Subject: Palletizing arm for door blanks

Hello,

We integrate handling lines and are fitting one out for a door factory. We need a palletizing arm with a vacuum gripper, on one frame with its infeed conveyor, so that it reaches the site as one unit. We expect to order 40 a year for similar sites.

The blanks are 700 mm wide, 2,000 mm long, 18 to 40 mm thick and weigh up to 80 kg. They stay level throughout. The arm is to be rated for 180 kg, gripper included, with a tool flange to ISO 9409-1, 125 mm circle. The pallet's centre lies 2.8 m from the arm's turning axis. Stacks start on a 150 mm pallet, end at 1.2 m, and should have edges true within 5 mm. We need four blanks a minute over two shifts.

Your conveyor continues our saw's outfeed: three belts, each 325 mm wide, at 464 mm centres, tops 1,065 mm above the floor. It should run at 0.5 m/s or more.

The unit may stand on 3.3 x 2.5 m of floor; the conveyor may overhang that. Our crane takes 3.5 t. The hall has fine wood dust, 400 V three-phase supply and no compressed air. We provide the guard fence and a two-channel stop circuit. A blank in the air must not fall when somebody presses stop.

We understand that you machine, cut, weld and paint in house, and have regular suppliers for castings, forgings, extrusions, mouldings, gears, heat treatment, plating and electronics.

Regards,
Project engineering

**Design reasoning**

**What the blanks and the pallet ask**

1. **Load cases.** The gripper gets a budget of 80 kg, which leaves 100 kg of the rated 180 kg for an 80 kg blank. The arm is sized for 180 kg fully stretched, the wrist for a blank picked off centre, and the stops on A1 to A3 for their drives' peak torque.

2. **Five axes, and no rods.** Blanks stay level, so the forearm needs no roll axis: five axes do. Parallelogram rods could keep the flange level, but add exposed joints in the dust. A driven wrist axis (A5) does it instead.

3. **Link lengths.** The shoulder (A2) is 350 mm out and 988 mm above the floor. The link arm is 1,350 mm, the forearm 1,220 mm, and the flange axis 280 mm further. With the link arm at its limit, 5° above level, reach is 350 + 1,345 + 1,220 + 280 = 3,195 mm. It is 3,126 mm at the first layer and 3,089 mm at 1.2 m.

**Turning 180 kg at full stretch**

4. **Drives.** Two motor sizes serve five cycloidal reducers, whose main bearings are the joints' only bearings.

| Axis | Needs | Rated / peak, N m | Motor x ratio, N m |
|---|---|---|---|
| A1 | about 3,300 kg m² (estimate) x 3 rad/s² = 9,900, briefly | 4,900 / 12,250 | 36 x 196 = 7,060 |
| A2 | about 10,600 stretched (estimate), less the counterbalance | 7,000 / 17,500 | 36 x 240 = 8,640 |
| A3 | 180 x 9.81 x 1.5 = 2,650; about 3,600 with the forearm | 4,900 / 12,250 | 36 x 198 = 7,130 |
| A5 | (80 x 0.28 + 80 x 0.51) x 9.81 = 620 | 1,200 / 3,000 | 12 x 120 = 1,440 |
| A6 | blank's 34 and gripper's 21 kg m² (estimate) x 10 rad/s² = 550 | 900 / 2,400 | 12 x 94 = 1,130 |

5. **A counterbalance on A2.** Alone, A2 would hold more than its rated torque at full stretch. A larger drive would add mass and heat, so a hydraulic cylinder with two gas accumulators pulls behind the shoulder. At 232 bar, its 63 mm bore and 36 mm rod give 48.7 kN. The lever is 164 mm at full stretch, which makes 8.0 kN m and leaves A2 about 2.6 kN m.

6. **Castings.** Base, column and link arm are ductile iron; forearm and swing housing are aluminium A356, because their mass hangs furthest out. Forty a year pays for patterns and cores, but not for dies. Hollow castings also house the motors, oil and harness. In aluminium, the reducer carriers' screws bear on hardened washers and spring dowels back their friction.

7. **Hard stops.** A2's pin stands 235 mm from the axis and takes (17,500 + 2,600) / 0.235 = 86 kN. That bends it to 560 MPa at its seat; tempered 42CrMo4 of its size yields at 650 MPa. A1 turns more than once round, so a fixed stop would cut its range. Its pin drags a slider 62 mm either way against a pad.

**Holding a blank that covers half the gripper**

8. **Foam bars, not cups.** Cups would need setting out for each blank. Two foam-faced bars, 1,004 mm apart, have 25 slots each, and a ball valve shuts every uncovered slot. The bars lie across the lane, because a 700 mm blank is too narrow to meet both lengthwise. At least 13 slots a bar are covered. A filter due for change takes 30 of the blower's 300 mbar, which leaves 26 x 3,976 mm² x 0.027 MPa = 2.8 kN, against 785 N of weight. At A1's full speed the blank pulls sideways with 80 x 2.39² x 2.8 = 1,280 N, so the remaining 2.0 kN needs friction of 0.64. The foam's has to be measured, and A1's speed set by it.

9. **Suction outside the wrist.** The wrist's passage is 60 mm. At the blower's 530 m³/h it would carry air at 52 m/s, against 38 m/s in the elbow's 70 mm bore. The hose therefore runs over the arm to a swivel 435 mm from A6. One gripper beam is also the manifold. Wood dust would wear the blower, so a 230 mm filter canister sits between reversing valve and blower inlet. There the air never turns round, and blowing off can't throw the dust back at the blanks. An indicator calls for a new cartridge at 30 mbar.

10. **Cables.** The harness rises through A1's 100 mm bore and follows the link arm in conduit. The vacuum switch's lead would twist too tightly over A6's ±350°, so a slip ring sits on the passage.

**Bringing every blank to the same place**

11. **Belts.** Three belts continue the outfeed. A 70 rpm gear motor and 150 mm pulleys give 70 / 60 x π x 0.15 = 0.55 m/s. Studs on the tail bearings tension and track the belts.

12. **Squaring.** A stop bar sets the blank's end, and a sliding fence presses it against a datum rail. The fence opens to 795 mm and closes to 635 mm. The 40 mm cylinder closes by pulling: (40² - 16²) x π / 4 x 0.6 = 633 N, about twice the friction of an 80 kg blank at 0.4.

13. **Air and stopping.** With no site air, a small compressor runs on and unloads between strokes. A stop cuts the conveyor and compressor and vents the fence; the blower runs on and holds the blank. A mains failure would drop the blank, so a battery-backed supply beside the controller's cabinet feeds the field box and the controller's logic, but not the arm's amplifiers and brakes. The box draws 15.5 A, or 10.7 kVA; the supply gives 15 kVA for five minutes, and the arm stops in about one second. The blower starts on the supply's mains bypass. Its output stays live without mains, and so needs a lockable switch. Switch, bypass and battery time aren't in the model yet. Once the battery is spent the blank falls, so the guard fence's gates must stay locked while one hangs. This need is missed: the fence is the customer's, so the locks have to be agreed, and their release needs surer proof of an empty gripper than one vacuum switch.

14. **One skid.** Arm and conveyor share it, so the pick position is set once, in our shop. The skid is 120 x 120 x 8 tube under a 12 mm deck, with a 38 mm plate below the arm. A2's peak torque and the counterbalance add (17.5 + 8.0) x 0.332 / 0.440 = 19.2 kN to the worst of eight M24 bolts, against some 200 kN of preload at class 8.8.

**Making**

- Five castings: sand cast, then milled and drilled.
- Pins, tool flange and the cylinder's round parts: turned; running surfaces ground or honed.
- Frames: sawn tube, S235 for skid and conveyor, aluminium for the gripper. The arm's plate, the fence's guide bed and its slide plate are faced after welding, which would distort finished seats.
- Plates, brackets and guards: laser-cut or plasma-cut, bent where needed.
- Vacuum bars: extruded, about 100 m a year. End caps: printed in PA12, since 160 a year does not pay for a mould.
- Bought: reducers, servo motors, accumulators, blower, suction filter, reversing valve, battery-backed supply, gear motor, belts, bearings, air cylinder, slip ring, hoses and clamps.

**Assembly and service**

1. Weld, face and paint skid and conveyor frame; bolt them together.
2. Fit rollers, belts, chain drive, fence, blower and suction filter.
3. Join column, A1 reducer and base on the bench; set them on two locating pins and bolt down.
4. Add the trailing stop; then link arm, forearm and wrist, each with its reducers; then pinions and motors.
5. Pin the counterbalance in place.
6. Mount electrics, gripper, rail and hose; lay the harness; close the boxes.
7. Fill with oil, charge, master the axes and test.

The connector plate comes out with its cable clamp. The slip ring lifts out without opening the oil room. Worn foam is peeled off. The filter's cartridge comes out behind its lid.

**Check against the brief**

| Target | Verdict |
|---|---|
| 180 kg with gripper | Met by the drives' ratings, with estimated arm masses; reducer bearings to be confirmed with the supplier |
| 80 kg blank, 700 mm wide | Met for weight: 2.8 kN of suction with the filter due for change; sideways hold is not shown until the foam's friction is known |
| Blanks kept level | Met: A5 turns from -125° to 45° and needs -56° at worst over the pallet |
| Pallet at 2.8 m, 150 mm to 1.2 m | Met for reach: at least 3,089 mm, against 3,030 mm with the blank off centre; the directions that the hose allows are to be tested |
| Edges within 5 mm | To be tested |
| Four a minute | To be tested with A1 to A3 slowed near their stops; feeding takes 2,000 / 550 = 3.6 s of 15 s |
| Belt tops at 1,065 mm, 0.5 m/s | Met: 1,065 mm, 0.55 m/s, with 325 mm belts at 464 mm centres |
| 3.3 x 2.5 m of floor | Met: 2,988 x 2,198 mm over plugs and feet; the controller's cabinet and the battery-backed supply stand apart, on floor still to be agreed |
| 3.5 t | Met on the budget of 2,922 kg; to be weighed |
| One unit to the site | One skid, about 3.2 x 3.5 m overall: a wide-load transport has to be arranged, and lifting points added to the skid |
| ISO 9409-1 flange | Met: eleven M10 on a 125 mm circle, 80 mm recess |
| 400 V, no site air | Met: the fence's 10 l/min of free air takes about 50 W, before losses, of the compressor's 370 W |
| Blank held at a stop | Met for suction by the circuit, and in a mains failure by the battery-backed supply; locks on the gates are missed |
| Wood dust, two shifts | To be tested, with the time that a filter cartridge lasts; the reducers' life is to be worked out with their supplier, and the customer asked whether the dust makes an explosion zone, for which nothing is specified |

Weak spots that stay open: the hose limits how far A1 and A6 may turn in this cell, so the pallet's direction must be settled with the customer. The stops hold peak torque and end an overrun at set-up speed, but do not absorb a full-speed crash. The controller therefore slows A1 to A3 as they near a stop, to what the motor's brake alone can halt in the angle left, which may cost some time. From its full 2.39 rad/s, A1 needs 2.39² / (2 x 8,430 / 3,300) = 1.12 rad, or 64°, besides the controller's reaction time. These limits must be safety-rated, which is missed: each axis has one resolver, and all report through one board, so a position signal of that rating has to be worked out. The bars must fit between the open fence and the arm, so the blank hangs 230 mm off A6. Reducer and flange bearing sizes must be checked against the suppliers' drawings before ordering.

The model below still lacks the gate locks, the safety-rated position signal, the skid's lifting points, and the battery-backed supply's switch and bypass; all hold up its release.

design.py (build123d, millimetres) builds the pieces and their assembly, and ends with product, the parts list, where each made piece names the folder of its shop programs. Its other words: bodies: what moves as one, the first standing still; joins: how the copies of a body hold; joints: a tree, each at 0 in the pose drawn; stops: copies that meet at the end of a range; loops: pins that close a linkage; couples: gears, screws, belts and cables; followers: pushed along until they touch; cables: drawn only; order: each copy with the way it comes from, and how far; show: about six seconds of the product at work; pushed: stays until it is moved on; yearly: how many are made in a year; spec: the ratings, loads, sizes and flows of such a product; drives: what moves each axis; tools: tool points with their payload; harnesses: wires and cables with their ends, holds and runs, cut to length. Part 1 of 6:

FILE: design.py
"""Board-handling cell: five-axis palletizing arm, foam vacuum gripper, blower and belt conveyor on one skid."""
import math
from bisect import bisect
from contextlib import contextmanager
from functools import cache
from itertools import accumulate
from types import SimpleNamespace as Sizes

from build123d import *


# ---------------------------------------------------------------- axes
A2_OUT, A2_UP = 350, 675
LINK_LENGTH, FOREARM_LENGTH = 1350, 1220
A6_OUT, FLANGE_DROP = 280, 250
A1_ANGLE, A2_ANGLE, A3_ANGLE = -90, -88, 83  # the controller's angles at home; A1 counts from the base's front (-y), and the link arm is upright at -90
# The arm's own ranges. In this cell the controller keeps it clear of the conveyor, and within what the suction hose allows on A1 and A6
RANGES = {"A1": (-185 - A1_ANGLE, 185 - A1_ANGLE), "A2": (-140 - A2_ANGLE, -5 - A2_ANGLE), "A3": (0 - A3_ANGLE, 160 - A3_ANGLE), "A5": (-125, 45), "A6": (-350, 350)}
# A5 is not free: the controller turns it only to keep the flange level, and its range is what the forearm leaves it
PAYLOAD = 180

# ---------------------------------------------------------------- fits and standards
STOCK = 3  # on cast faces that are machined
PLAY = 0.06  # off the diameter of a spigot or journal
GRIP = 0.05  # on the diameter of a pressed seat
LEAD_IN = 1
EDGE_BREAK, CUT_CORNER = 0.4, 2  # on the cut edges and corners that a hand meets; small pieces are tumbled instead
PITCH = {3: 0.5, 4: 0.7, 5: 0.8, 6: 1, 8: 1.25, 10: 1.5, 12: 1.75, 14: 2, 16: 2, 20: 2.5, 24: 3}  # ISO 261
CLEAR = {3: 3.4, 4: 4.5, 5: 5.5, 6: 6.6, 8: 9, 10: 11, 12: 13.5, 14: 15.5, 16: 17.5, 24: 26}  # ISO 273
HEAD = {3: 5.5, 4: 7, 5: 8.5, 6: 10, 8: 13, 10: 16, 12: 18, 14: 21, 16: 24}  # ISO 4762
KEY = {3: 2.5, 4: 3, 5: 4, 6: 5, 8: 6, 10: 8, 12: 10, 14: 12, 16: 14}
NUT = {16: (24, 14.8), 24: (36, 21.5)}  # ISO 4032
WASHER = {10: (10.5, 20, 2), 16: (17, 30, 3)}  # ISO 7089, 300 HV
DOWEL, DOWEL_WALL = {10: 30, 16: 40}, {10: 2, 16: 3}  # the length for each diameter, and the wall of a spring dowel (ISO 8752)
CORD, GROOVE = 3, {2: 1.5, 3: 2.5}  # ISO 3601: the usual O-ring, and the groove's depth for each cord

# ---------------------------------------------------------------- motors and reducers
# Two motor sizes
MAIN = Sizes(name="Main", flange=190, corner=122, plate=16, length=280, spigot=180, recess=9, circle=215, screw=12, spline=32, shaft=46,
             bearing=(50, 80, 16), needles=(45, 55, 20), circlip=(47, 57, 2), groove=2.15, collar=6.5, seal=(55, 72, 8), cord=3, module=2,
             stator=164, rotor=110, stack=(40, 170), brake=(182, 226), resolver=(242, 264))
WRIST = Sizes(name="Wrist", flange=110, corner=68, plate=10, length=215, spigot=95, recess=7, circle=115, screw=8, spline=19, shaft=30,
              bearing=(30, 55, 13), needles=(32, 42, 20), circlip=(28.6, 35.6, 1.5), groove=1.6, collar=4, seal=(35, 47, 7), cord=2, module=1.5,
              stator=88, rotor=60, stack=(22, 124), brake=(130, 156), resolver=(180, 200))
PINION_TEETH, SPLINE_TEETH, BACKLASH = 18, 12, 0.12
POWER_SOCKET, SIGNAL_SOCKET, SOCKET_OUT, SOCKET_MOUTH = 72, 28, 22, 30
# Depths are measured from the motor's flange face: carrier and gear from..to, face where the case seats. Radii: rim, body, hub.
# teeth: of the spur gear
# steady: the depth of the needle bearing that backs a pinion with one mesh only; dowels: radius of their circle, and diameter; face_seal: the bore of the carrier's O-ring
R1 = Sizes(name="A1", motor=MAIN, seat=470, carrier=(120, 226), gear=(90, 115), face=135, flange=35, rim=240, body=200, hub=175, teeth=147, pins=24,
           case_bolts=(222, 18, 16), hub_bolts=(140, 12, 16), tube=(100, 110), tube_top=65, tube_seal=(110, 130, 12), skirt=83, steady=66, dowels=None)
R2 = Sizes(name="A2", motor=MAIN, seat=-40, carrier=(45, 195), gear=(196, 218), face=160, flange=22, rim=395 / 2, body=353 / 2, hub=315 / 2, teeth=72, pins=60,
           case_bolts=(187, 28, 12), hub_bolts=(108, 16, 16), tube=None, face_seal=80, dowels=None)
R3 = Sizes(name="A3", motor=MAIN, seat=-20, carrier=(45, 195), gear=(196, 218), face=140, flange=22, rim=325 / 2, body=284 / 2, hub=253 / 2, teeth=54, pins=66,
           case_bolts=(152, 24, 12), hub_bolts=(110, 16, 16), tube=None, face_seal=R2.face_seal, dowels=(70, 16))
R5 = Sizes(name="A5", motor=WRIST, seat=-32, carrier=(32, 101), gear=(104, 118), face=82, flange=18, rim=100, body=78, hub=70, teeth=40, pins=54,
           case_bolts=(90, 10, 10), hub_bolts=(61, 16, 10), tube=None, face_seal=56, dowels=(41, 10))
R6 = Sizes(name="A6", motor=WRIST, seat=-30, carrier=(123, 195), gear=(104, 118), face=165, flange=18, rim=128, body=106, hub=98, teeth=106, pins=16,
           case_bolts=(118, 10, 10), hub_bolts=(89, 8, 10), tube=(60, 65), tube_top=86, tube_seal=(65, 85, 10), skirt=18, steady=88, dowels=None)
REDUCER_TYPES = {"A2": "Nabtesco RV-700N", "A3": "Nabtesco RV-500N"}
A6_MOTOR_ANGLE = -54  # round A6, from the rear toward the motor side
SHROUD_GAP, HUB_PILOT = 7, 6  # cast room round a reducer; depth of the carrier's pilot
CASE_SEAL = 7  # depth of the O-ring in the case's pilot
DRAIN_ANGLE, DRAIN_HEIGHT, DRAIN_SUNK = 40, 20, 5  # A1's oil is let out low in its case, between two screws and just over the lip seal
# At home each mastering cartridge stands over a notch in the part of the reducer that turns against it; its gauge pushes the pin down into the notch
GAUGE_REACH, LONG_GAUGE_REACH, GAUGE_WELL, NOTCH = 17, 46, 26, 2  # from the cartridge's seat to the notched face

# ---------------------------------------------------------------- base and column (z from the mounting face)
FOOT, FOOT_CORNER, FOOT_HEIGHT, FOOT_SEAT, FOOT_SPOT = 630, 110, 32, 30, 48
FOOT_BOLTS = [(sx * a, sy * b) for a, b in ((272, 190), (190, 272)) for sx in (1, -1) for sy in (1, -1)]
FOOT_PINS, FOOT_PIN, PIN_SEAT, PIN_HEIGHT = [(-292, 90), (292, -90)], 20, 12, 20
NECK, BASE_HEIGHT, BASE_CEILING = 205, 250, 205
NECK_INSIDE = 194, 180  # below and above: the wall thickens toward the top plate, which feeds it
BOX_WIDTH, BOX_HEIGHT, BOX_MIDDLE, BOX_FACE = 300, 140, 112, 312  # junction box
BOX_WALL, BOX_RELIEF = 18, 32  # the box's floor is cored out from below
COLUMN_RING, COLUMN_HUB, TOWER_FOOT, COLUMN_FLOOR, COLUMN_WALL = 258, 200, 368, 405, 18
# The tower's back and the link arm's lower hub widen to take A2's reducer
TOWER = [(-240, 160, 216, -62, 56), (-229, 173, 216, -88, 86), (-205, 178, 216, -122, 122), (-165, 180, 216, -166, 166), (-115, 183, 219, -202, 202), (-60, 191, 228, -224, 224),
         (0, COLUMN_HUB - 2, 236, -232, 232), (65, COLUMN_HUB, 236, -222, 222)]  # y, radius round A2, angle of the chin on it, foot from x, to x
TAIL = [(40, 392, 664, -168, 150, 5), (150, 400, 668, -168, 150, 5), (255, 448, 670, -158, 152, 5), (350, 492, 670, -116, 156, 5), (440, 534, 667, -54, 160, 5)]  # x, z.., y..
TAIL_PIVOT, TAIL_BARREL, TAIL_SIDE = (435, 600), 72, -66
WINDOW, WINDOW_TIP = 142, (160, -95, 60)  # the egg round the A2 motor
WELL = (-72, 288, 122)  # room for the harness and the A1 motor
BRACKET_FACE, BRACKET_BOLTS = -262, [(-73, 578), (-73, 472), (18, 472)]

# ---------------------------------------------------------------- link arm (z from A2), forearm (x from A3), swing housing (from A5)
LINK = [(-30, -150, 150, 128, 320, 4.5), (140, -130, 172, 128, 330, 4.5), (320, -116, 163, 134, 341, 4.5), (630, -96, 152, 142, 350, 4.5),
        (950, -74, 142, 139, 334, 4.5), (1150, -84, 146, 131, 302, 4.5), (1340, -130, 156, 126, 264, 4.5)]  # z, x.., y..
LINK_WALL, LINK_DISC, LINK_OUTER = 10, 206, 274
LINK_BOSSES = [(x, z) for x in (-62, 62) for z in (590, 730)]
LINK_CLAMPS, LINK_CLAMP_FACE = [(-20, 340), (25, 1080)], 346
BOSS_BACK, LINK_BOSS_FLOOR, LINK_CLAMP_FLOOR = 30, 328, 315  # inside, the bosses end just behind their threads
COVER_RADIUS, COVER_SEAT, COVER_OPENING, COVER_BOLTS, COVER_THICK = 122, 230, 95, (110, 12), 10
FOREARM = [(-1215, 60, 143, -84, 94, 3.5), (-1140, 57, 144, -68, 140, 3.5), (-1050, 35, 140, -42, 172, 3.5), (-880, -25, 115, -8, 196, 3.5),
           (-680, -85, 88, 2, 207, 3.5), (-480, -122, 72, -6, 210, 3.5), (-300, -140, 68, -30, 210, 3.6), (-150, -148, 68, -80, 210, 4),
           (0, -150, 68, -146, 210, 4.5), (150, -146, 68, -150, 208, 4.5)]  # x, y.., z..
FOREARM_WALL, FOREARM_PARTING, ELBOW_HUB, ELBOW_SIDE, ELBOW_POCKET, WRIST_HUB, WRIST_SIDE = 10, 60, 156, -158, 131, 106, 152
ELBOW_SHROUD = R3.body + SHROUD_GAP + 14  # the hub widens toward the reducer
FOREARM_CLAMPS = [(-520, 96, 130), (-940, 158, 120)]
CHEEK, CHEEK_SIDE, CHEEK_POCKET, DRUM, DRUM_TOP = 102, -95, 75, 134, -112
# The hard stops hold the drives' peak torque (74 kN on A2's pin, 490 MPa at its seat) and end an overrun at set-up speed; their buffers are changed after a crash
STOP_PIN, STOP_ROOT, STOP_COLLAR, STOP_REACH, STOP_SHANK, STOP_BOSS = 50, 56, 10, 103, 70, 84
STOP_CORE = STOP_PIN - 2 * STOCK
BUFFER, BUFFER_HEIGHT, LUG_MIDDLE, LUG_WIDTH = 50, 25, 40, 49
# A1 turns more than once round, so its pin drags a slider against one pad or the other, behind the base
A1_STOP, A1_PIN, A1_PIN_REACH, TRAIL_AT, TRAIL = 272, 40, 80, (0, 266, 202), 62
STOP_HOUSING, SLIDER_FOOT, SLIDER_NOSE, STOP_PAD, SLIDER_PLAY = (300, 88, 46), (70, 59, 27), (30, 36, 88), (20, 44, 27), 1
A2_STOP, A3_STOP, STOP_SPARE = (235, 118), (200, -54), 1.5  # radius and angle of the pins on the link arm; degrees past the range

# ---------------------------------------------------------------- counterbalance (z from its rear pivot)
# Oil on the rod's side, 176 bar upright and 232 bar stretched out, takes up to 8 kN m off A2; "drives" counts none of it
BALANCER_Y, EAR, EAR_RADIUS, EAR_FACE = 250, (175, 30), 50, 314
PIVOT, BUSH, EYE_WIDTH, KEEPER = 50, 60, 40, 8
BARREL, BORE, BARREL_SPAN, BARREL_THREAD = 76, 63, (60, 370), 30
NOSE, NOSE_LENGTH = 72, 12  # the barrel's end, on which the gland seals
GLAND, GLAND_END, PORT_HEIGHT, PORT_FLAT = 104, 440, 392, 48
ROD, ROD_THREAD, PISTON_LENGTH, ROD_LENGTH, EYE_SHANK = 36, 24, 30, 480, 80  # at dead centre the piston stays clear of the breather and of the eye's weld
# A spigot on the rod enters the piston's hub; its O-ring, of 90 Shore, keeps the oil out of the thread
PISTON_HUB, ROD_SPIGOT, ROD_SPIGOT_LENGTH, ROD_SPIGOT_GROOVE, ROD_CORD = 40, 25, 10, (3, 5.8), 2
ACCUMULATOR, ACCUMULATOR_OUT = 130, 118

# ---------------------------------------------------------------- resolver box and clamps
RDC_AT, RDC_BOX, RDC_WALL, RDC_LID = (372, -28, 676), (176, 140, 80), 6, 3
BOARD, BOARD_AT, BOARD_HOLES = (140, 70, 1.6), (0, -24, 16), [(x, y) for x in (-65, 0, 65) for y in (-30, 14)]
GLANDS = [23 * (k - 2.5) for k in range(6)]
CONDUIT, BUNDLE, CLAMP_HEIGHT, CLIP, SMALL_CLIP, SINGLE_CLIP, CLIP_HEIGHT = 56, 27, 45, 19, 15, 6, 22

# ---------------------------------------------------------------- gripper (from the middle of the tool flange's face)
TOOL_FLANGE, TOOL_CIRCLE, TOOL_RECESS, TOOL_HEIGHT, TOOL_RIM = 160, 125, 80, 25, 12  # ISO 9409-1-125
ADAPTER, ADAPTER_THICK, ADAPTER_SPIGOT, ADAPTER_SEAT = 330, 20, 5, 204  # seat and spigot are milled after welding
BEAM, BEAM_LENGTH, BEAM_Y, BEAM_Z, BEAM_CAP = (80, 180, 4), 1184, 220, -76, 4
TIE, TIE_X = (60, 100, 4), 125
BAR_X, BAR_WIDTH, BAR_HEIGHT, BAR_LENGTH, BAR_TOP, BAR_WALL = 502, 192, 60, 1270, -196, 4
VALVE_PLATE, GASKET, FOAM = 8, 1, 20
FOAM_SLOT = 148, 28  # fifty of them lift 6 kN at -300 mbar
VALVES, VALVE = [(0, 50 * (k - 12)) for k in range(25)], 12
PLATE_BOLTS = [(x, y) for x in (-87, 87) for y in (-585, -195, 195, 585)]
CAP_THICK, CAP_WASHER, CAP_BOLTS = 15, 1.6, [(x, z) for x in (-87, 87) for z in (-12, -50)]
PAD, PAD_BOLTS = (164, 130, 15), [(-55, 0), (55, 0)]
HANGER = Sizes(corners=[(0, 218), (0, 0), (56, 0)], t=5, r=8, length=170)
HANGER_BOLT, SPIGOT_Y = 36, -585
MAIN_HOSE, BRANCH_HOSE, MAIN_PIPE, BRANCH_PIPE = 90, 72, 76, 60
PORT_Z, BRANCH_X, MAIN_BEND, BRANCH_BEND, ELBOW_TOP, HOSE_ARCH = -104, 306, (130, 175), (72, 84), 48, 76  # bends: radius, reach
# The switch's four cores cross A6 in a slip ring, seated over the wrist's passage
SLIP_RING = Sizes(body=50, length=62, pilot=75, pilot_depth=6, play=0.3, flange=(50, 110, 6), seat=118, bolts=[(12, -45), (12, 45)], socket=20, shaft=16)
# Its driver lies in two slots of the reducer's centre tube with play, and so loads no bearing; the slotted end is turned down to pass the lip seal
DRIVER, DRIVER_PLAY, TUBE_END = (62, 8, 7), 1, (63, 10)
VACUUM_SWITCH_AT = (-230, -100)  # on the inner face of the front beam
NAME_PLATE, NAME_PLATE_AT = (66, 34, 1), (152, -62)
ELBOW_FLANGE, SWIVEL_HEIGHT, HOSE_SEAT, CUFF = 5, 124, 50, 60  # the main hose's cuffs go HOSE_SEAT onto their tails

# ---------------------------------------------------------------- hose carriers
RAIL, RAIL_SPAN, POST = (80, 80, 5), (-1045, 90), 30  # the rail's wall, which carries the mast
MAST_X, MAST_LENGTH, RING_X, RING_POST, RING_TURN = -1026, 320, -420, 15, -35
RING, RING_HEIGHT = 128, 72
HOSE_BRACKET = Sizes(corners=[(0, 452), (0, 900), (-76, 900)], t=8, r=12, length=126)
HOSE_BRACKET_X, BRACKET_POST = -28, 94

# ---------------------------------------------------------------- skid (from the floor under A1)
SKID_X, SKID_Y, SKID_TUBE, SKID_Z, DECK = (-2510, 470), (-400, 1600), (120, 120, 8), 203, 12
SKID_TIES = (-2320, -1500, -380, 30, 410)
DECK_TOP = SKID_Z + SKID_TUBE[1] / 2 + DECK
PLATE_X, PLATE_Y, PLATE_THICK = (-436, 464), (-394, 480), 38  # faced from 40 after welding
PLUG_DEPTH = 10  # of the caps in the tubes' ends
LUG, LUG_X, LUG_OUT = (130, 150, 25), (SKID_X[0] + 78, SKID_X[1] - 78), 34

# ---------------------------------------------------------------- conveyor
BELT_XS, BELT_WIDTH, BELT_THICK = [-1876 + 464 * k for k in (-1, 0, 1)], 325, 3
PULLEY, PULLEY_WALL, PULLEY_LENGTH, PULLEY_HUB, CROWN = 150, 5, 330, 28, (0.5, 80)
# Each pulley is locked to its shaft at both ends, and stiffens it: 2 kN of belt pull skews an outer pulley by 0.4 over its face
LOCKING_BUSH, BUSH_SCREWS = 80, (32.5, 10, 6)
SHAFT, GEAR_SHAFT, SHAFT_Z, TAIL_Y, HEAD_SHAFT, TAIL_SHAFT = 50, 35, 987, 2720, (-2604, -1222), (-2512, -1222)
BELT_TOP = SHAFT_Z + PULLEY / 2 + BELT_THICK
BLOCK_HEIGHT, BLOCK_BOLTS, BLOCK_THREAD = 57.2, 94, 20  # UCPA 210, which stays below the belts
TAKE_UP, STUD = 40, 210  # the tail bearings stand off on studs through their posts, which tension and track the belts
SHAFT_KEYS = {GEAR_SHAFT: Sizes(width=10, height=8, in_shaft=5, in_hub=3.3), SHAFT: Sizes(width=14, height=9, in_shaft=5.5, in_hub=3.8)}  # DIN 6885 A
KEY_LENGTH = 45
FRAME_TUBE, FRAME_XS, PORTAL_YS, PORTAL_X, PORTAL_Z, STRINGER_Z, POST_TOP = (100, 100, 5), (-2108, -1644), (-342, 1520), (-2508, -1156), 557, 871, 1057
HEAD_Y = PORTAL_YS[0] - FRAME_TUBE[0] / 2 - BLOCK_HEIGHT
BEARER, BEARER_X, BEARER_YS = (60, 80, 4), (-2508, -1130), (-180, 700, 1600, 2380)
BED = Sizes(corners=[(140, -60), (165, -60), (165, 0), (-165, 0), (-165, -60), (-140, -60)], t=3, r=4, length=2980)
BED_GAP = 1  # under the taut belt
THIN_LEG, SOLE, SOLE_BOLTS = 25, (100, 250, 8), [(0, 40), (0, 95)]
FRONT_Y, FRONT_Z, FRONT_X = -670, 828, (-2648, -1132)
DRIVE_AT, GEARBOX, GEARBOX_HEIGHT, DRIVE_MOTOR = (-2512, -526, 566), 240, 86, (210, 360)  # 64 links of chain reach the head shaft
GEARBOX_BOLTS = [(x, y) for x in (40, 160) for y in (-60, 60)]
SHELF, SHELF_THICK = ((-2500, -2290), (-616, -392)), 15
CHAIN_X, CHAIN, SPROCKET, SPROCKET_WIDTH = -2579, (14, 42), 104, 32  # 12B-2 on 19 teeth: 3.5 kN and 19 MPa in the joints at the rated torque
GUARD_RADIUS, GUARD_DEPTH, GUARD_SHEET, GUARD_POSTS = 88, 80, 2, [(30, 335), (0, -77)]
GUARD_BACK, END_PILOT, END_FLANGE, END_BOLTS = 15, 110, (165, 14), 138  # the guard's back takes the chain's pull to a self-aligning flange bearing FC 210
END_HEIGHT, END_CENTRE, END_HOLE, END_SCREW = 28, 10, 16, 14  # FC 210 (JIS B 1559): its top and its ring's middle over the seat, its holes and their screws
SHOE, SHOE_BOLTS, SHOE_TRAVEL = (19, 100), 60, 72  # the tensioner on the slack strand takes up 2% of wear
FENCE_X, FENCE_STROKE, CARRIAGE_XS, GUIDE_BED, GUIDE_HEIGHT = (-2648, -1742), 160, (-2585, -2100), 15, 40
GUIDE_BOLTS, CARRIAGE_BOLTS = [(60 * k, 0) for k in range(-7, 8)], [(x, y) for x in (-17.5, 17.5) for y in (-17.5, 17.5)]
COMB_TEETH, COMB_PITCH, COMB_HEIGHT, COMB_THICK, FENCE_POST_X, FENCE_TOP = 18, 50, 114, 6, -1982, 1118
FENCE_COLUMN = 100, 60, 4  # behind the post, it takes the fence's twist
FENCE_POST = Sizes(corners=[(55, -32), (55, 0), (-55, 0), (-55, -32)], t=4, r=5, length=170)
FENCE = Sizes(corners=[(95, -46), (95, 0), (-95, 0), (-95, -46)], t=2, r=3, length=1340)
FENCE_AT, CYLINDER_Z, CYLINDER_X = (-2040, 230), 956, (-1515, -1150)
STOP_BAR, STOP_BAR_AT, STOP_BAR_X, STAY_THICK, STOP_FACING = (80, 30, 3), (-577, BELT_TOP + 17), (-2465, -1150), 10, 15
SENSOR_YS, SENSOR_Z = BEARER_YS[:2], BELT_TOP + 5
DATUM_Y, DATUM_Z, DATUM_THICK = (-500, 1000), (BELT_TOP - 40, BELT_TOP + 8), 20  # the fence squares the board against this rail, which is low enough for the pads to pass
PANEL_X, PANEL_Z = (-1322, -1214), (512, 778)

# ---------------------------------------------------------------- blower and reversing valve
BLOWER_AT, BLOWER_RADIUS, BLOWER_BOLTS = (-902, -370, 562), 228, [(x, y) for x in (-142, 142) for y in (175, 330)]
VALVE_AT, VALVE_SIZE, VALVE_POST_X = (-745, 450, 758), (540, 160, 168), -585
FILTER, FILTER_AT = (230, 250, 2), (25, 70, 40)  # diameter, length, wall; from the end of the inlet's silencer, clear of the motor's cowl and of the outlet's pipe
COMPRESSOR_AT, COMPRESSOR_BOLTS, COMPRESSOR_FOOT, COMPRESSOR_AXIS = (-2275, -290), [(-95, -72), (95, -72), (0, 72)], 14, 58
DECK_CLIPS, DECK_EARTH = [(-560, 670, 0), (-1120, 400, 90), (-1120, 0, 90)], (-490, 560)
STAND_AT, STAND_TOP, FIELD_BOX = (-320, 545), 760, (200, 120, 240)
STOP_BUTTON_X, STOP_BUTTON_BOLTS, BUTTON_CLIPS = -1260, 100, [(-480, 930, -45), (-900, 1400, -50)]  # behind the rear portal

# ================================================================ features
ADD, CUT, KEEP = Mode.ADD, Mode.SUBTRACT, Mode.INTERSECT
X, Y, Z = Vector(1, 0, 0), Vector(0, 1, 0), Vector(0, 0, 1)
STANDING = (Align.CENTER, Align.CENTER, Align.MIN)


def facing(normal, x=0, y=0, z=0, across=None):
    """A work plane that looks along normal."""
    return Plane((x, y, z), across or (Y if abs(normal.X) > 0.99 else X), normal)


def polar(radius, angle):
    return radius * math.cos(math.radians(angle)), radius * math.sin(math.radians(angle))


def circle_of(radius, count, start=0):
    return [polar(radius, start + 360 * k / count) for k in range(count)]


def grid(dx, dy):
    return [(x, y) for x in sorted({-dx / 2, dx / 2}) for y in sorted({-dy / 2, dy / 2})]


def from_behind(points):
    """Points (x, z) as they lie on a plane that looks along +y."""
    return [(x, -z) for x, z in points]


def outline(corners):
    """A sketch through corners (x, y) or (x, y, radius)."""
    with BuildSketch() as sketch:
        Polygon(*[c[:2] for c in corners], align=None)
        for x, y, radius in (c for c in corners if len(c) > 2):
            fillet(sketch.vertices().sort_by_distance((x, y, 0))[0], radius)
    return sketch.sketch


def oblong(xs, ys, radius=0):
    return outline([(x, y, radius) if radius else (x, y) for x, y in ((xs[0], ys[0]), (xs[1], ys[0]), (xs[1], ys[1]), (xs[0], ys[1]))])


def centred(size):
    return -size / 2, size / 2


def egg(a, b):
    """Two circles (x, y, radius) and their outer tangents."""
    way = math.degrees(math.atan2(b[1] - a[1], b[0] - a[0]))
    spread = math.degrees(math.acos((a[2] - b[2]) / math.dist(a[:2], b[:2])))
    on = lambda c, angle: Vector(c[:2]) + Vector(polar(c[2], way + angle))
    with BuildSketch() as sketch:
        with BuildLine():
            ThreePointArc(on(a, spread), on(a, 180), on(a, -spread))
            Line(on(a, -spread), on(b, -spread))
            ThreePointArc(on(b, -spread), on(b, 0), on(b, spread))
            Line(on(b, spread), on(a, spread))
        make_face()
    return sketch.sketch


def prism(sketch, span, plane=Plane.XY, mode=ADD, taper=0, edge=0):
    """Extrudes a sketch between two heights over a plane; edge rounds both rims."""
    solid = extrude(plane.offset(span[0]) * sketch, span[1] - span[0], dir=plane.z_dir, taper=taper, mode=Mode.PRIVATE).solid()
    if edge:
        rims = solid.edges().group_by(Axis(plane.origin, plane.z_dir))
        solid = solid.fillet(edge, rims[0] + rims[-1])
    add(solid, mode=mode)


def spun(profile, plane=Plane.XY, mode=ADD):
    """Revolves corners (radius, height) about the plane's normal."""
    revolve(plane.location * (Plane.XZ * outline(profile)), Axis(plane.origin, plane.z_dir), mode=mode)


def block(xs, ys, zs, mode=ADD):
    with Locations((xs[0], ys[0], zs[0])):
        Box(xs[1] - xs[0], ys[1] - ys[0], zs[1] - zs[0], align=Align.MIN, mode=mode)


def rounds(d, span, plane=Plane.XY, points=((0, 0),), mode=ADD):
    """Cylinders between two heights over a plane."""
    with Locations(*[plane.location * Pos(x, y, span[0]) for x, y in points]):
        Cylinder(d / 2, span[1] - span[0], align=STANDING, mode=mode)


def hexagon(flats, span, plane=Plane.XY, mode=ADD):
    prism(outline(circle_of(flats / math.sqrt(3), 6)), span, plane, mode)


def piped(corners, bend, d, mode=ADD):
    """A round section swept along straights and bends."""
    with BuildLine() as path:
        FilletPolyline(*corners, radius=bend)
    start = Plane(corners[0], z_dir=Vector(corners[1]) - Vector(corners[0]))
    sweep(Face(Wire.make_circle(d / 2, start)), path.wire(), mode=mode)


def folded(sheet):
    """Sheet metal along +z: its section follows the corners, with the metal on their left."""
    points = [Vector(c) for c in sheet.corners]
    ways = [(b - a).normalized() for a, b in zip(points, points[1:])]
    near, far = [], []
    for k, p in enumerate(points):
        a, b = ways[max(k - 1, 0)], ways[min(k, len(ways) - 1)]
        q, turn = p + Z.cross(a + b) * (sheet.t / (1 + a.dot(b))), a.cross(b).Z
        near.append((p.X, p.Y, sheet.r + sheet.t * (turn > 0)) if turn else (p.X, p.Y))
        far.append((q.X, q.Y, sheet.r + sheet.t * (turn < 0)) if turn else (q.X, q.Y))
    prism(outline(near + far[::-1]), centred(sheet.length))


def gear_outline(module, teeth):
    """Involute teeth of 20 degrees, the first on +x."""
    pitch = module * teeth / 2
    base, tip, root = pitch * math.cos(math.radians(20)), pitch + module, pitch - 1.25 * module
    involute = lambda r: math.tan(math.acos(base / r)) - math.acos(base / r)
    half = lambda r: math.degrees((math.pi * module / 2 - BACKLASH) / (2 * pitch) + involute(pitch) - involute(max(r, base)))
    low, edges = max(root, base), []
    for k in range(teeth):
        at = lambda r, side, step=0: Vector(polar(r, 360 * (k + step) / teeth + side * half(r)))
        for side in (-1, 1):
            edges.append(Edge.make_three_point_arc(at(low, side), at((low + tip) / 2, side), at(tip, side)))
            if low > root:
                edges.append(Edge.make_line(at(root, side), at(low, side)))
        edges += [Edge.make_line(at(tip, -1), at(tip, 1)), Edge.make_line(at(root, 1), at(root, -1, 1))]
    return Face(Wire(edges))


def spline_corners(d):
    """Serrations of outer diameter d."""
    return [polar(r, 360 * (k + f) / SPLINE_TEETH) for k in range(SPLINE_TEETH) for r, f in ((d / 2 - 1.5, -0.33), (d / 2, -0.15), (d / 2, 0.15), (d / 2 - 1.5, 0.33))]


# Machined features. Each lies on a plane that looks out of the metal; the programs are written from the same lists.
def drilled(plane, points, d, depth, blind=False, seat=None, sink=0, ream=False, above=0):
    """Plain holes; seat: diameter and depth of a counterbore; sink: diameter of a countersink; above: metal over the plane."""
    return Sizes(kind="hole", plane=plane, points=points, d=d, depth=depth, blind=blind, seat=seat, sink=sink, ream=ream, above=above, tap=0)


def tapped(plane, points, size, depth, blind=True, pitch=None, above=0, sink=0):
    pitch = pitch or PITCH[size]
    holes = drilled(plane, points, round(size - pitch + 0.01, 1), depth + 2.5 * pitch * blind, blind, sink=sink, above=above)
    holes.tap, holes.pitch, holes.thread = size, pitch, depth
    return holes


def bored(plane, d, top, floor, cored=0, fit=False, at=(0, 0)):
    """A round seat or facing between two heights; cored: the diameter that is open before."""
    return Sizes(kind="bore", plane=plane, points=[at], d=d, top=top, floor=floor, cored=cored, fit=fit)


def pocketed(plane, width, height, top, floor=0, corner=12, at=(0, 0)):
    return Sizes(kind="pocket", plane=plane, points=[at], width=width, height=height, top=top, floor=floor, corner=corner)


def cutter(f):
    """The room that one feature takes out."""
    with BuildPart(mode=Mode.PRIVATE) as room:
        if f.kind == "pocket":
            prism(oblong(centred(f.width), centred(f.height), f.corner), (f.floor, f.top))
        elif f.kind == "bore":
            mouth = [(f.d / 2, f.top - LEAD_IN), (f.d / 2 + LEAD_IN, f.top)] if f.fit else [(f.d / 2, f.top)]
            spun([(0, f.floor), (f.d / 2, f.floor), *mouth, (0, f.top)])
        else:
            r = (f.tap or f.d) / 2
            mouth = [(r, f.above)]
            if f.seat:
                mouth = [(f.seat[0] / 2, f.above), (f.seat[0] / 2, -f.seat[1]), (r, -f.seat[1])]
            if f.sink:
                mouth = [(f.sink / 2, 0), (r, r - f.sink / 2)]
            step = [(r, -f.thread), (f.d / 2, -f.thread)] if f.tap and f.blind else []
            end = [(f.d / 2, -f.depth), (0, -f.depth - 0.3 * f.d)] if f.blind else [(r, -f.depth), (0, -f.depth)]
            spun([(0, f.above), *mouth, *step, *end])
    return room.part


def spots(f, height=0):
    """Where a feature's holes lie."""
    return [f.plane.location * Pos(x, y, height) for x, y in f.points]


def machine(features):
    rooms = [(cutter(f).solid(), spots(f)) for f in features.values()]
    add([room.moved(at) for room, places in rooms for at in places], mode=CUT)


def cast_section(x, y0, y1, z0, z1, fullness, mid, draft):
    """A rounded outline across x, widest at height mid, from where both halves lean in by the draft."""
    y, pull, edges = (y0 + y1) / 2, (8 * 2 ** (-1 / fullness) - 4) / 3, []
    for side, high, way in ((y1, z1, 1), (y0, z1, -1), (y0, z0, 1), (y1, z0, -1)):
        widest, crown = Vector(x, side, mid), Vector(x, y, high)
        corner = Vector(x, side + math.copysign(math.tan(math.radians(draft)) * abs(high - mid), y - side), high)
        edges.append(Edge.make_bezier(*[widest, widest + (corner - widest) * pull, crown + (corner - crown) * pull, crown][::way]))
    return Wire(edges)


def evened(rows, count=11):
    """Rows at even steps on curves through the given ones."""
    steps = [math.hypot(b[0] - a[0], max(abs(v - u) for u, v in zip(a[1:5], b[1:5]))) for a, b in zip(rows, rows[1:])]
    rates = [[(v - u) / h for u, v in zip(a, b)] for a, b, h in zip(rows, rows[1:], steps)]
    slopes = [rates[0], *([2 * p * q / (p + q) if p * q > 0 else 0 for p, q in zip(a, b)] for a, b in zip(rates, rates[1:])), rates[-1]]
    for i in range(count):
        s, k = i * sum(steps) / (count - 1), 0
        while k < len(steps) - 1 and s > steps[k]:
            s, k = s - steps[k], k + 1
        t, h = s / steps[k], steps[k]
        yield [(1 + 2 * t) * (1 - t) ** 2 * a + t * (1 - t) ** 2 * h * p + t * t * (3 - 2 * t) * b + t * t * (t - 1) * h * q for a, b, p, q in zip(rows[k], rows[k + 1], slopes[k], slopes[k + 1])]


def lofted(rows, plane=Plane.XY, mid=0, draft=2, wall=0):
    """A smooth body along the plane's x through rows (x, y from, to, z from, to, fullness); with wall, the room inside it."""
    rows = [(x, y0 + wall, y1 - wall, z0 + wall, z1 - wall, n) for x, y0, y1, z0, z1, n in rows]
    add(Solid.make_loft([plane * cast_section(*row, mid, draft) for row in evened(rows)]))


# ================================================================ joint seats
def centre_distance(r):
    return r.motor.module * (PINION_TEETH + r.teeth) / 2


def case_points(r):
    return circle_of(*r.case_bolts[:2], 180 / r.case_bolts[1])


def hub_points(r):
    """Where a motor shares the wall, every fourth place is left to its screws."""
    return [p for k, p in enumerate(circle_of(*r.hub_bolts[:2], 15 * (r is R1))) if r.tube or k % 4 != 2]


def motor_seat(r, plane, wall):
    """Facing, spigot recess, bearing seats, seal seat and threads for a motor (IEC 60072 flange)."""
    m = r.motor
    cored, shoulder = (m.needles if r.tube else m.seal)[1] - 2 * STOCK, -m.recess - m.bearing[2]
    facing_cut = pocketed(plane, m.flange + 4, m.flange + 4, STOCK) if r.tube else bored(plane, 2 * m.corner + 4, STOCK, 0, cored)
    floor = shoulder - m.seal[2] - 6 if r.tube else -wall - HUB_PILOT
    return {f"{r.name} motor face": facing_cut,
            f"{r.name} motor spigot": bored(plane, m.spigot, 0, -m.recess, cored, fit=True),
            f"{r.name} pinion bearing seat": bored(plane, m.bearing[1], -m.recess, shoulder, cored, fit=True),
            f"{r.name} seal seat": bored(plane, m.seal[1], shoulder, floor, cored, fit=True),
            **({f"{r.name} needle bearing seat": bored(plane, m.needles[1], m.needles[2] + 4 - r.steady if r is R6 else floor, -r.steady, cored, fit=True)} if r.tube else {}),
            f"{r.name} motor screws": tapped(plane, circle_of(m.circle / 2, 4, 45), m.screw, 2.25 * m.screw)}


def dowel_holes(r, plane, spare=0):
    radius, d = r.dowels
    return drilled(plane, circle_of(radius, 4), d, DOWEL[d] / 2 + spare, blind=True, sink=d + 1)


def carrier_seat(r, plane):
    """The carrier's pilot behind a motor seat, and its screws, sunk under the motor's flange. In aluminium they bear on washers, and spring dowels back their friction."""
    size = r.hub_bolts[2]
    back = plane.offset(-r.carrier[0]).origin
    seat = (WASHER[size][1] + 1, size + 1 + WASHER[size][2]) if r.dowels else (HEAD[size] + 2, size + 1)
    return {f"{r.name} carrier screws": drilled(plane, hub_points(r), CLEAR[size], r.carrier[0] + HUB_PILOT, seat=seat, above=STOCK * bool(r.dowels)),
            f"{r.name} carrier pilot": bored(Plane(back, X, -plane.z_dir), 2 * r.hub, HUB_PILOT, 0, r.motor.seal[1], fit=True),
            **({f"{r.name} dowels": dowel_holes(r, Plane(back, plane.x_dir, -plane.z_dir), 1)} if r.dowels else {})}


def case_seat(r, plane, rim, depth):
    """Face, pilot bore and threads for a reducer's case."""
    size = r.case_bolts[2]
    return {f"{r.name} case face": bored(plane, 2 * rim, STOCK, 0, cored=2 * (r.body - STOCK)),
            f"{r.name} case pilot": bored(plane, 2 * r.body, 0, -depth, cored=2 * (r.body - STOCK), fit=True),
            f"{r.name} case screws": tapped(plane, case_points(r), size, {16: 29, 12: 22, 10: 20}[size])}


def oil_holes(plane, points, depth):
    return tapped(plane, points, 16, depth, blind=False, pitch=1.5)


def gauge_seat(centre, radius, angle):
    """Looks outward from an axis along y."""
    (x, z), (u, w) = polar(radius + GAUGE_REACH, angle), polar(1, angle)
    return facing(Vector(u, 0, w), centre[0] + x, centre[1], centre[2] + z, Y)


def stop_seat(axis, plane, at):
    """Facing and fitted bore for a stop pin's shank."""
    return {f"{axis} stop face": bored(plane, STOP_BOSS + 8, STOCK, 0, STOP_CORE, at=at), f"{axis} stop seat": bored(plane, STOP_PIN, 0, -STOP_SHANK - 1, STOP_CORE, True, at)}


def buffer_planes(centre, radius, angles):
    """The faces of the two lugs between which a stop pin sweeps; angles: where the pin stands at the ends of the range."""
    planes = []
    for angle, side in zip(sorted(angles), (1, -1)):
        angle -= side * STOP_SPARE
        (x, z), (u, w) = polar(radius, angle), polar(1, angle + 90 * side)
        planes.append(facing(Vector(u, 0, w), centre[0] + x, LUG_MIDDLE, centre[1] + z, Y * -side).offset(-STOP_PIN / 2 - BUFFER_HEIGHT))
    return planes


def lug(plane, front=LUG_MIDDLE - LUG_WIDTH / 2):
    """Backs a buffer; front: the y at which it starts."""
    ends = sorted(plane.x_dir.Y * (y - LUG_MIDDLE) for y in (front, LUG_MIDDLE + LUG_WIDTH / 2))
    prism(outline([(-75, 0), (-75, -95), (-50, -95), (BUFFER / 2, -24, 14), (BUFFER / 2, 0)]), ends, Plane(plane.origin, plane.y_dir, plane.x_dir))


def rims(piece, plane):
    """The outlines of a piece's faces that lie in a plane."""
    return [face.outer_wire() for face in piece.faces().filter_by(plane) if abs(plane.to_local_coords(face.center()).Z) < 0.01]


def casting(skin, hollows, features, open_seat=None):
    """open_seat: a faced seat whose rim a hand meets, and is broken."""
    with BuildPart() as part:
        add(skin)
        add(hollows, mode=CUT)
        machine(features)
        if open_seat:
            chamfer([edge for rim in rims(part.part, features[open_seat].plane) for edge in rim.edges()], EDGE_BREAK)
    return part.part


# ================================================================ base
BOX_PLANE = facing(Y, 0, BOX_FACE, BOX_MIDDLE)
BOX_BOLTS = grid(BOX_WIDTH - 20, BOX_HEIGHT - 20)
BASE_TOP = facing(Z, z=BASE_HEIGHT)
TRAIL_SEAT, TRAIL_BOLTS = facing(Z, *TRAIL_AT), grid(STOP_HOUSING[0] - 36, STOP_HOUSING[1] - 36)
BASE_CUTS = {
    "sole": pocketed(facing(-Z), FOOT + 10, FOOT + 10, STOCK),
    "pin holes": drilled(facing(-Z), FOOT_PINS, FOOT_PIN, FOOT_HEIGHT, ream=True, sink=FOOT_PIN + 2),
    "A1 carrier screws": drilled(facing(-Z, z=BASE_CEILING), hub_points(R1), CLEAR[16], BASE_HEIGHT + STOCK - BASE_CEILING, seat=(HEAD[16] + 4, STOCK)),
    "top face": bored(BASE_TOP, 2 * NECK + 10, STOCK, 0, cored=R1.tube[1]),
    "A1 carrier pilot": bored(BASE_TOP, 2 * R1.hub, 0, -HUB_PILOT, cored=R1.tube[1], fit=True),
    "foot bolts": drilled(facing(Z, z=FOOT_HEIGHT), FOOT_BOLTS, CLEAR[24], FOOT_HEIGHT, seat=(FOOT_SPOT, FOOT_HEIGHT - FOOT_SEAT)),
    "spot face mouths": drilled(facing(Z, z=FOOT_HEIGHT), [(x, y) for x, y in FOOT_BOLTS if y < NECK], FOOT_SPOT, 1, sink=FOOT_SPOT + 2 * EDGE_BREAK),  # the junction box shields the other two
    "pin mouths": drilled(facing(Z, z=FOOT_HEIGHT), from_behind(FOOT_PINS), FOOT_PIN, 1, sink=FOOT_PIN + 2 * EDGE_BREAK),
    "box face": pocketed(BOX_PLANE, BOX_WIDTH + 40, BOX_HEIGHT + 32, STOCK, at=(0, -10)),
    "box screws": tapped(BOX_PLANE, BOX_BOLTS, 6, 14),
    "stop pad": pocketed(TRAIL_SEAT, BOX_WIDTH + 40, STOP_HOUSING[1] + 14, STOCK),
    "stop screws": tapped(TRAIL_SEAT, TRAIL_BOLTS, 16, 29)}


def base_skin():
    with BuildPart() as skin:
        prism(oblong(centred(FOOT), centred(FOOT), FOOT_CORNER), (-STOCK, FOOT_HEIGHT), taper=3)
        spun([(0, 20), (296, 20), (296, FOOT_HEIGHT - 3), (NECK + 7, FOOT_HEIGHT + 8, 75), (NECK, BASE_HEIGHT + STOCK), (0, BASE_HEIGHT + STOCK)])
        half, top = BOX_WIDTH / 2, TRAIL_AT[2] + STOCK
        prism(outline([(-half - 5, 10), (half + 5, 10), (half, top, 2), (-half, top, 2)]), (-BOX_FACE - STOCK, -100), Plane.XZ)  # junction box
    return skin.part


def base_hollows():
    with BuildPart() as room:
        spun([(0, -10), (268, -10), (266, 10), (NECK_INSIDE[0], 24, 55), (NECK_INSIDE[1], BASE_CEILING, 20), (R1.tube[1] / 2, BASE_CEILING, 18),
              (R1.tube[1] / 2, BASE_HEIGHT + 10), (0, BASE_HEIGHT + 10)])
        prism(oblong(centred(BOX_WIDTH - 2 * BOX_WALL), centred(BOX_HEIGHT - 30), 22), (-190, 10), BOX_PLANE)
        prism(oblong(centred(BOX_WIDTH - 2 * BOX_WALL), (0, BOX_FACE - BOX_WALL), 22), (-20, BOX_RELIEF), edge=10)
    return room.part


def make_base():
    return casting(base_skin(), base_hollows(), BASE_CUTS)


# ================================================================ column
SHOULDER = facing(Y, -A2_OUT, 0, A2_UP)
TAIL_AXIS = facing(Y, TAIL_PIVOT[0], 0, TAIL_PIVOT[1])
TAIL_FACE = BALANCER_Y - EYE_WIDTH - 0.5
A1_MOTOR = facing(Z, centre_distance(R1), 0, R1.seat, Y)
A2_MOTOR = facing(-Y, -A2_OUT, R2.seat, A2_UP)
COLUMN_SOLE = R1.seat - R1.face
COLUMN_CHAMBER = R1.seat - R1.gear[0] + 6
COLUMN_LUGS = buffer_planes((-A2_OUT, A2_UP), A2_STOP[0], [A2_STOP[1] + 90 + A2_ANGLE + q for q in RANGES["A2"]])
COLUMN_LUG_FRONT = -20  # the lugs reach forward onto the hub's wall
COLUMN_PAD = facing(Z, -85, 172, 420)  # carries the conduit arm and the oil plugs
RDC_SEAT, RDC_BOLTS = facing(Z, *RDC_AT), [(x, y) for x in (-45, 45) for y in (22, 50)]
COLUMN_CLAMP, TAIL_CLIP = facing(X, -CLAMP_HEIGHT, 0, 712, Z), facing(Z, 255, 137, RDC_AT[2])
A1_GAUGE = facing(Z, *polar(164, 105), R1.seat - R1.carrier[0] + LONG_GAUGE_REACH, Vector(polar(1, 105)))
A2_GAUGE = gauge_seat((-A2_OUT, LUG_MIDDLE, A2_UP), R2.body, 90)

COLUMN_CUTS = {
    **case_seat(R1, facing(-Z, z=COLUMN_SOLE), COLUMN_RING + 4, R1.face - R1.carrier[0] + 2),
    "tube seal seat": bored(facing(-Z, z=COLUMN_CHAMBER), R1.tube_seal[1], 0, COLUMN_CHAMBER - COLUMN_FLOOR, cored=R1.tube_seal[1] - 10, fit=True),
    **motor_seat(R1, A1_MOTOR, R2.carrier[0]),
    **motor_seat(R2, A2_MOTOR, R2.carrier[0]), **carrier_seat(R2, A2_MOTOR),
    "pivot face": bored(TAIL_AXIS, 2 * TAIL_BARREL, TAIL_FACE + STOCK, TAIL_FACE, cored=PIVOT - 2 * STOCK),
    "pivot bore": bored(TAIL_AXIS, PIVOT, TAIL_FACE, TAIL_FACE - 59, cored=PIVOT - 2 * STOCK, fit=True),
    "bracket face": pocketed(facing(-Y, -28, BRACKET_FACE, 525), 140, 156, STOCK),
    "bracket screws": tapped(facing(-Y, y=BRACKET_FACE), BRACKET_BOLTS, 12, 22),
    "box pad": pocketed(RDC_SEAT, 150, 130, STOCK, at=(0, 22)),
    "box screws": tapped(RDC_SEAT, RDC_BOLTS, 6, 13),
    "clamp boss": tapped(COLUMN_CLAMP, [(0, 0)], 12, 17),
    "clip boss": tapped(TAIL_CLIP, [(0, 0)], 8, 12),
    "arm screws": tapped(COLUMN_PAD, [(-25, 28), (25, 28)], 8, 18),
    "oil holes": oil_holes(COLUMN_PAD, [(-18, -22), (18, -22)], COLUMN_PAD.origin.Z - COLUMN_CHAMBER),
    "A1 cartridge": tapped(A1_GAUGE, [(0, 0)], 8, 11, blind=False),
    "A2 cartridge": tapped(A2_GAUGE, [(0, 0)], 8, 11, blind=False),
    **stop_seat("A1", facing(-Z, z=COLUMN_SOLE), (-A1_STOP, 0)),
    **{f"buffer {k + 1}": tapped(plane, [(0, 0)], 10, 15) for k, plane in enumerate(COLUMN_LUGS)}}


def tower(rows):
    """The teardrop that leans from the A1 ring out to A2, lofted along y."""
    sections = []
    for y, radius, chin_angle, front, rear in rows:
        on_hub = lambda angle: Vector(polar(radius, angle)[0] - A2_OUT, y, polar(radius, angle)[1] + A2_UP)
        top, chin, toe, heel = on_hub(60), on_hub(chin_angle), Vector(front, y, TOWER_FOOT), Vector(rear, y, TOWER_FOOT)
        back = (top + heel) / 2 + (heel - top).cross(Y) * 0.085
        sections.append(Wire([Edge.make_three_point_arc(top, on_hub(140), chin), Edge.make_line(chin, toe), Edge.make_line(toe, heel), Edge.make_three_point_arc(heel, back, top)]))
    add(Solid.make_loft(sections))


@cache
def column_skin():
    with BuildPart() as skin:
        tower(TOWER)
        lofted([(x, -z1, -z0, y0, y1, n) for x, z0, z1, y0, y1, n in TAIL], Plane((0, 0, 0), X, Y))
        spun([(0, COLUMN_SOLE - STOCK), (COLUMN_RING - 8, COLUMN_SOLE - STOCK), (COLUMN_RING, COLUMN_SOLE + 12, 12), (COLUMN_RING, 374, 12), (240, 384, 8),
              (238, 410, 12), (0, 416)], facing(Z, across=Y))
        spun([(0, TAIL_SIDE), (TAIL_BARREL - 2, TAIL_SIDE, 14), (TAIL_BARREL, 0), (TAIL_BARREL - 3, 172, 20), (56, TAIL_FACE + STOCK), (0, TAIL_FACE + STOCK)], TAIL_AXIS)
        prism(oblong((72, 234), centred(196), 64), (COLUMN_FLOOR, R1.seat - 10))
        rounds(32, (-41, -12), A1_MOTOR, COLUMN_CUTS["A1 motor screws"].points)
        for x, z in BRACKET_BOLTS:
            spun([(0, BRACKET_FACE - STOCK), (16, BRACKET_FACE - STOCK), (22, -175), (0, -175)], facing(Y, x, 0, z))
        prism(oblong((-62, 62), (-22, 70), 12), (-45, STOCK), RDC_SEAT)
        prism(oblong((-42, 62), (-42, 42), 10), (-25, 0), COLUMN_PAD)
        rounds(26, (-60, 0), TAIL_CLIP)
        rounds(STOP_BOSS, (COLUMN_SOLE - STOCK, 460), points=[(-A1_STOP, 0)])
        rounds(32, (-70, 0), COLUMN_CLAMP)
        for plane in COLUMN_LUGS:
            lug(plane, COLUMN_LUG_FRONT)
        block((-199, -176), (LUG_MIDDLE - 22, LUG_MIDDLE + 22), (858, 895))  # it stands on this pad while its sole is milled
    return skin.part


@cache
def column_hollows():
    with BuildPart() as room:
        front, rear, half = WELL
        tower([(0.9 * y - 4, radius - COLUMN_WALL, chin, front + 30, rear - 26) for y, radius, chin, front, rear in TOWER])
        side = TOWER[-1][0] - COLUMN_WALL
        prism(outline([(-600, -300), (110, -300), (110, -half - COLUMN_WALL, 10), (-28, -half - COLUMN_WALL, 30), (-28, side), (-600, side)]), (COLUMN_FLOOR + 3, 900), mode=KEEP)
        block((-60, 20), (-150, side), (COLUMN_FLOOR + 3, 570))
        rounds(2 * COLUMN_HUB - 10, (R2.seat - STOCK - 6, 100), SHOULDER, mode=CUT)
        rounds(36, (BRACKET_FACE, -215), facing(Y), from_behind(BRACKET_BOLTS), CUT)
        rounds(STOP_BOSS - 1, (COLUMN_SOLE, COLUMN_SOLE + STOP_SHANK + 12), points=[(-A1_STOP, 0)], mode=CUT)
        rounds(STOP_CORE, (COLUMN_SOLE - 10, COLUMN_SOLE + STOP_SHANK + STOCK), points=[(-A1_STOP, 0)])
        prism(outline([(rear - 30, 500), (380, 536, 20), (380, 645, 20), (rear - 30, 645)]), (-112, 50), Plane.XZ)
        prism(outline([(rear - 50, -40), (rear - 50, -116), (305, -116, 30), (368, -80, 14), (368, -40)]), (540, 642))
        rounds(2 * (TAIL_BARREL - COLUMN_WALL), (TAIL_SIDE + 60, 138), facing(Y, TAIL_PIVOT[0] - 14, 0, TAIL_PIVOT[1] - 2))
        rounds(PIVOT - 2 * STOCK, (130, TAIL_FACE + 10), TAIL_AXIS)
        prism(oblong((86, 220), centred(168), 50), (COLUMN_CHAMBER - 10, R1.seat - R2.carrier[0]))  # oil room under the A1 motor
        prism(oblong((centre_distance(R1) - 42, 260), centred(84), 40), (R1.seat - R1.steady - 6, R1.seat), mode=CUT)  # boss of the needle bearing
        rounds(MAIN.needles[1] - 2 * STOCK, (-R1.steady - 10, 10), A1_MOTOR)
        prism(outline([(front, -70, 40), (-10, -70, 20), (10, -half, 20), (rear, -half, 40), (rear, half, 40), (50, half, 6), (50, 175), (-30, 175), (-30, 72, 10), (front, 72, 28)]),
              (R1.seat + STOCK, 800))
        prism(outline([(front + 2, -68, 48), (12, -68), (12, 2 - half), (68, 2 - half, 20), (68, 68, 14), (48, 68), (48, 173), (-18, 173), (-18, 70), (front + 2, 70, 30)]), (COLUMN_FLOOR, R1.seat + 10))
        spun([(0, COLUMN_SOLE - 10), (R1.body - STOCK, COLUMN_SOLE - 10), (R1.body - STOCK, COLUMN_CHAMBER, 6), (R1.tube_seal[1] / 2 - 5, COLUMN_CHAMBER),
              (R1.tube_seal[1] / 2 - 5, COLUMN_FLOOR + 5), (0, COLUMN_FLOOR + 5)])
        prism(egg((0, 0, WINDOW), WINDOW_TIP), (STOCK, 225), A2_MOTOR, edge=8)
        rounds(2 * (R2.body + SHROUD_GAP), (R2.seat + R2.carrier[0] + HUB_PILOT, 80), SHOULDER)
        spun([(0, TAIL_SIDE + 45), (38, TAIL_SIDE + 45, 14), (50, TAIL_SIDE - 50), (0, TAIL_SIDE - 50)], TAIL_AXIS)
        rounds(32, (-70, 0), COLUMN_CLAMP, mode=CUT)
        for plane in (A1_GAUGE, A2_GAUGE):
            rounds(GAUGE_WELL, (0, 30), plane)
    return room.part


def make_column():
    return casting(column_skin(), column_hollows(), COLUMN_CUTS)


# ================================================================ link arm
LINK_FACE = R2.seat + R2.face
LINK_LOFT = [(z, y0, y1, -x1, -x0, n) for z, x0, x1, y0, y1, n in LINK], Plane((0, 0, 0), Z, -X)
LOWER_HUB, UPPER_HUB, EAR_AXIS = facing(Y), facing(Y, z=LINK_LENGTH), facing(Y, EAR[0], 0, EAR[1])
STOP_PINS = [polar(*A2_STOP), (polar(*A3_STOP)[0], LINK_LENGTH + polar(*A3_STOP)[1])]
FORK = BALANCER_Y - EYE_WIDTH / 2 - 3, BALANCER_Y + EYE_WIDTH / 2 + 3
LINK_CUTS = {
    **case_seat(R2, facing(-Y, y=LINK_FACE), R2.rim + 8, R2.carrier[1] - R2.face + 2),
    **case_seat(R3, facing(-Y, 0, LINK_FACE, LINK_LENGTH), R3.rim + 10, R3.carrier[1] - R3.face + 2),
    **stop_seat("A2", facing(-Y, y=LINK_FACE), STOP_PINS[0]), **stop_seat("A3", facing(-Y, y=LINK_FACE), STOP_PINS[1]),
    "cover seat": bored(UPPER_HUB, 2 * COVER_RADIUS + 2, COVER_SEAT + STOCK, COVER_SEAT, cored=2 * COVER_OPENING),
    "cover screws": tapped(UPPER_HUB.offset(COVER_SEAT), circle_of(*COVER_BOLTS), 8, 12),
    "ear face": bored(EAR_AXIS, 124, EAR_FACE + STOCK, EAR_FACE, cored=PIVOT - 2 * STOCK),
    "ear bore": bored(EAR_AXIS, PIVOT, EAR_FACE, EAR_FACE - 116, cored=PIVOT - 2 * STOCK, fit=True),
    "keeper screws": tapped(EAR_AXIS.offset(EAR_FACE), grid(76, 0), 8, 20),
    "oil holes": oil_holes(LOWER_HUB.offset(LINK_DISC), from_behind([(-60, -100), (-70, -20)]), 20),
    "load bosses": tapped(facing(Y, y=LINK_CLAMP_FACE + 10), from_behind(LINK_BOSSES), 10, 12, sink=11),
    "clamp bosses": tapped(facing(Y, y=LINK_CLAMP_FACE), from_behind(LINK_CLAMPS), 12, 17)}


@cache
def link_skin():
    with BuildPart() as skin:
        lofted(*LINK_LOFT, draft=5)
        scoop = [(-220, -80), (-220, 10), (-112, 30, 20), (-66, 126, 70), (52, 112, 70), (112, 0), (220, 0), (220, -80)]
        prism(outline(scoop), (-400, 6 - LINK_DISC), Plane.XZ, CUT)
        spun([(0, LINK_FACE - STOCK), (R2.rim + 3, LINK_FACE - STOCK), (R2.rim + 1, LINK_DISC, 12), (0, LINK_DISC)], LOWER_HUB)
        spun([(0, LINK_FACE - STOCK), (R3.rim + 4, LINK_FACE - STOCK), (R3.rim + 4, LINK_OUTER, 16), (0, LINK_OUTER)], UPPER_HUB)
        prism(egg((*EAR, EAR_RADIUS), (62, 182, 74)), (-EAR_FACE - STOCK, -160), Plane.XZ, edge=6)
        prism(outline([(100, 170), (205, 185, 24), (205, 235, 24), (100, 270)]), (-200, -170), Plane.XZ)  # lifting eye
        rounds(STOP_BOSS, (LINK_FACE - STOCK, LINK_FACE + STOP_SHANK + 13), facing(Y), from_behind(STOP_PINS))
        rounds(28, (290, LINK_CLAMP_FACE + 10), facing(Y), from_behind(LINK_BOSSES))
        rounds(50, (285, LINK_CLAMP_FACE), facing(Y), from_behind(LINK_CLAMPS))
    return skin.part
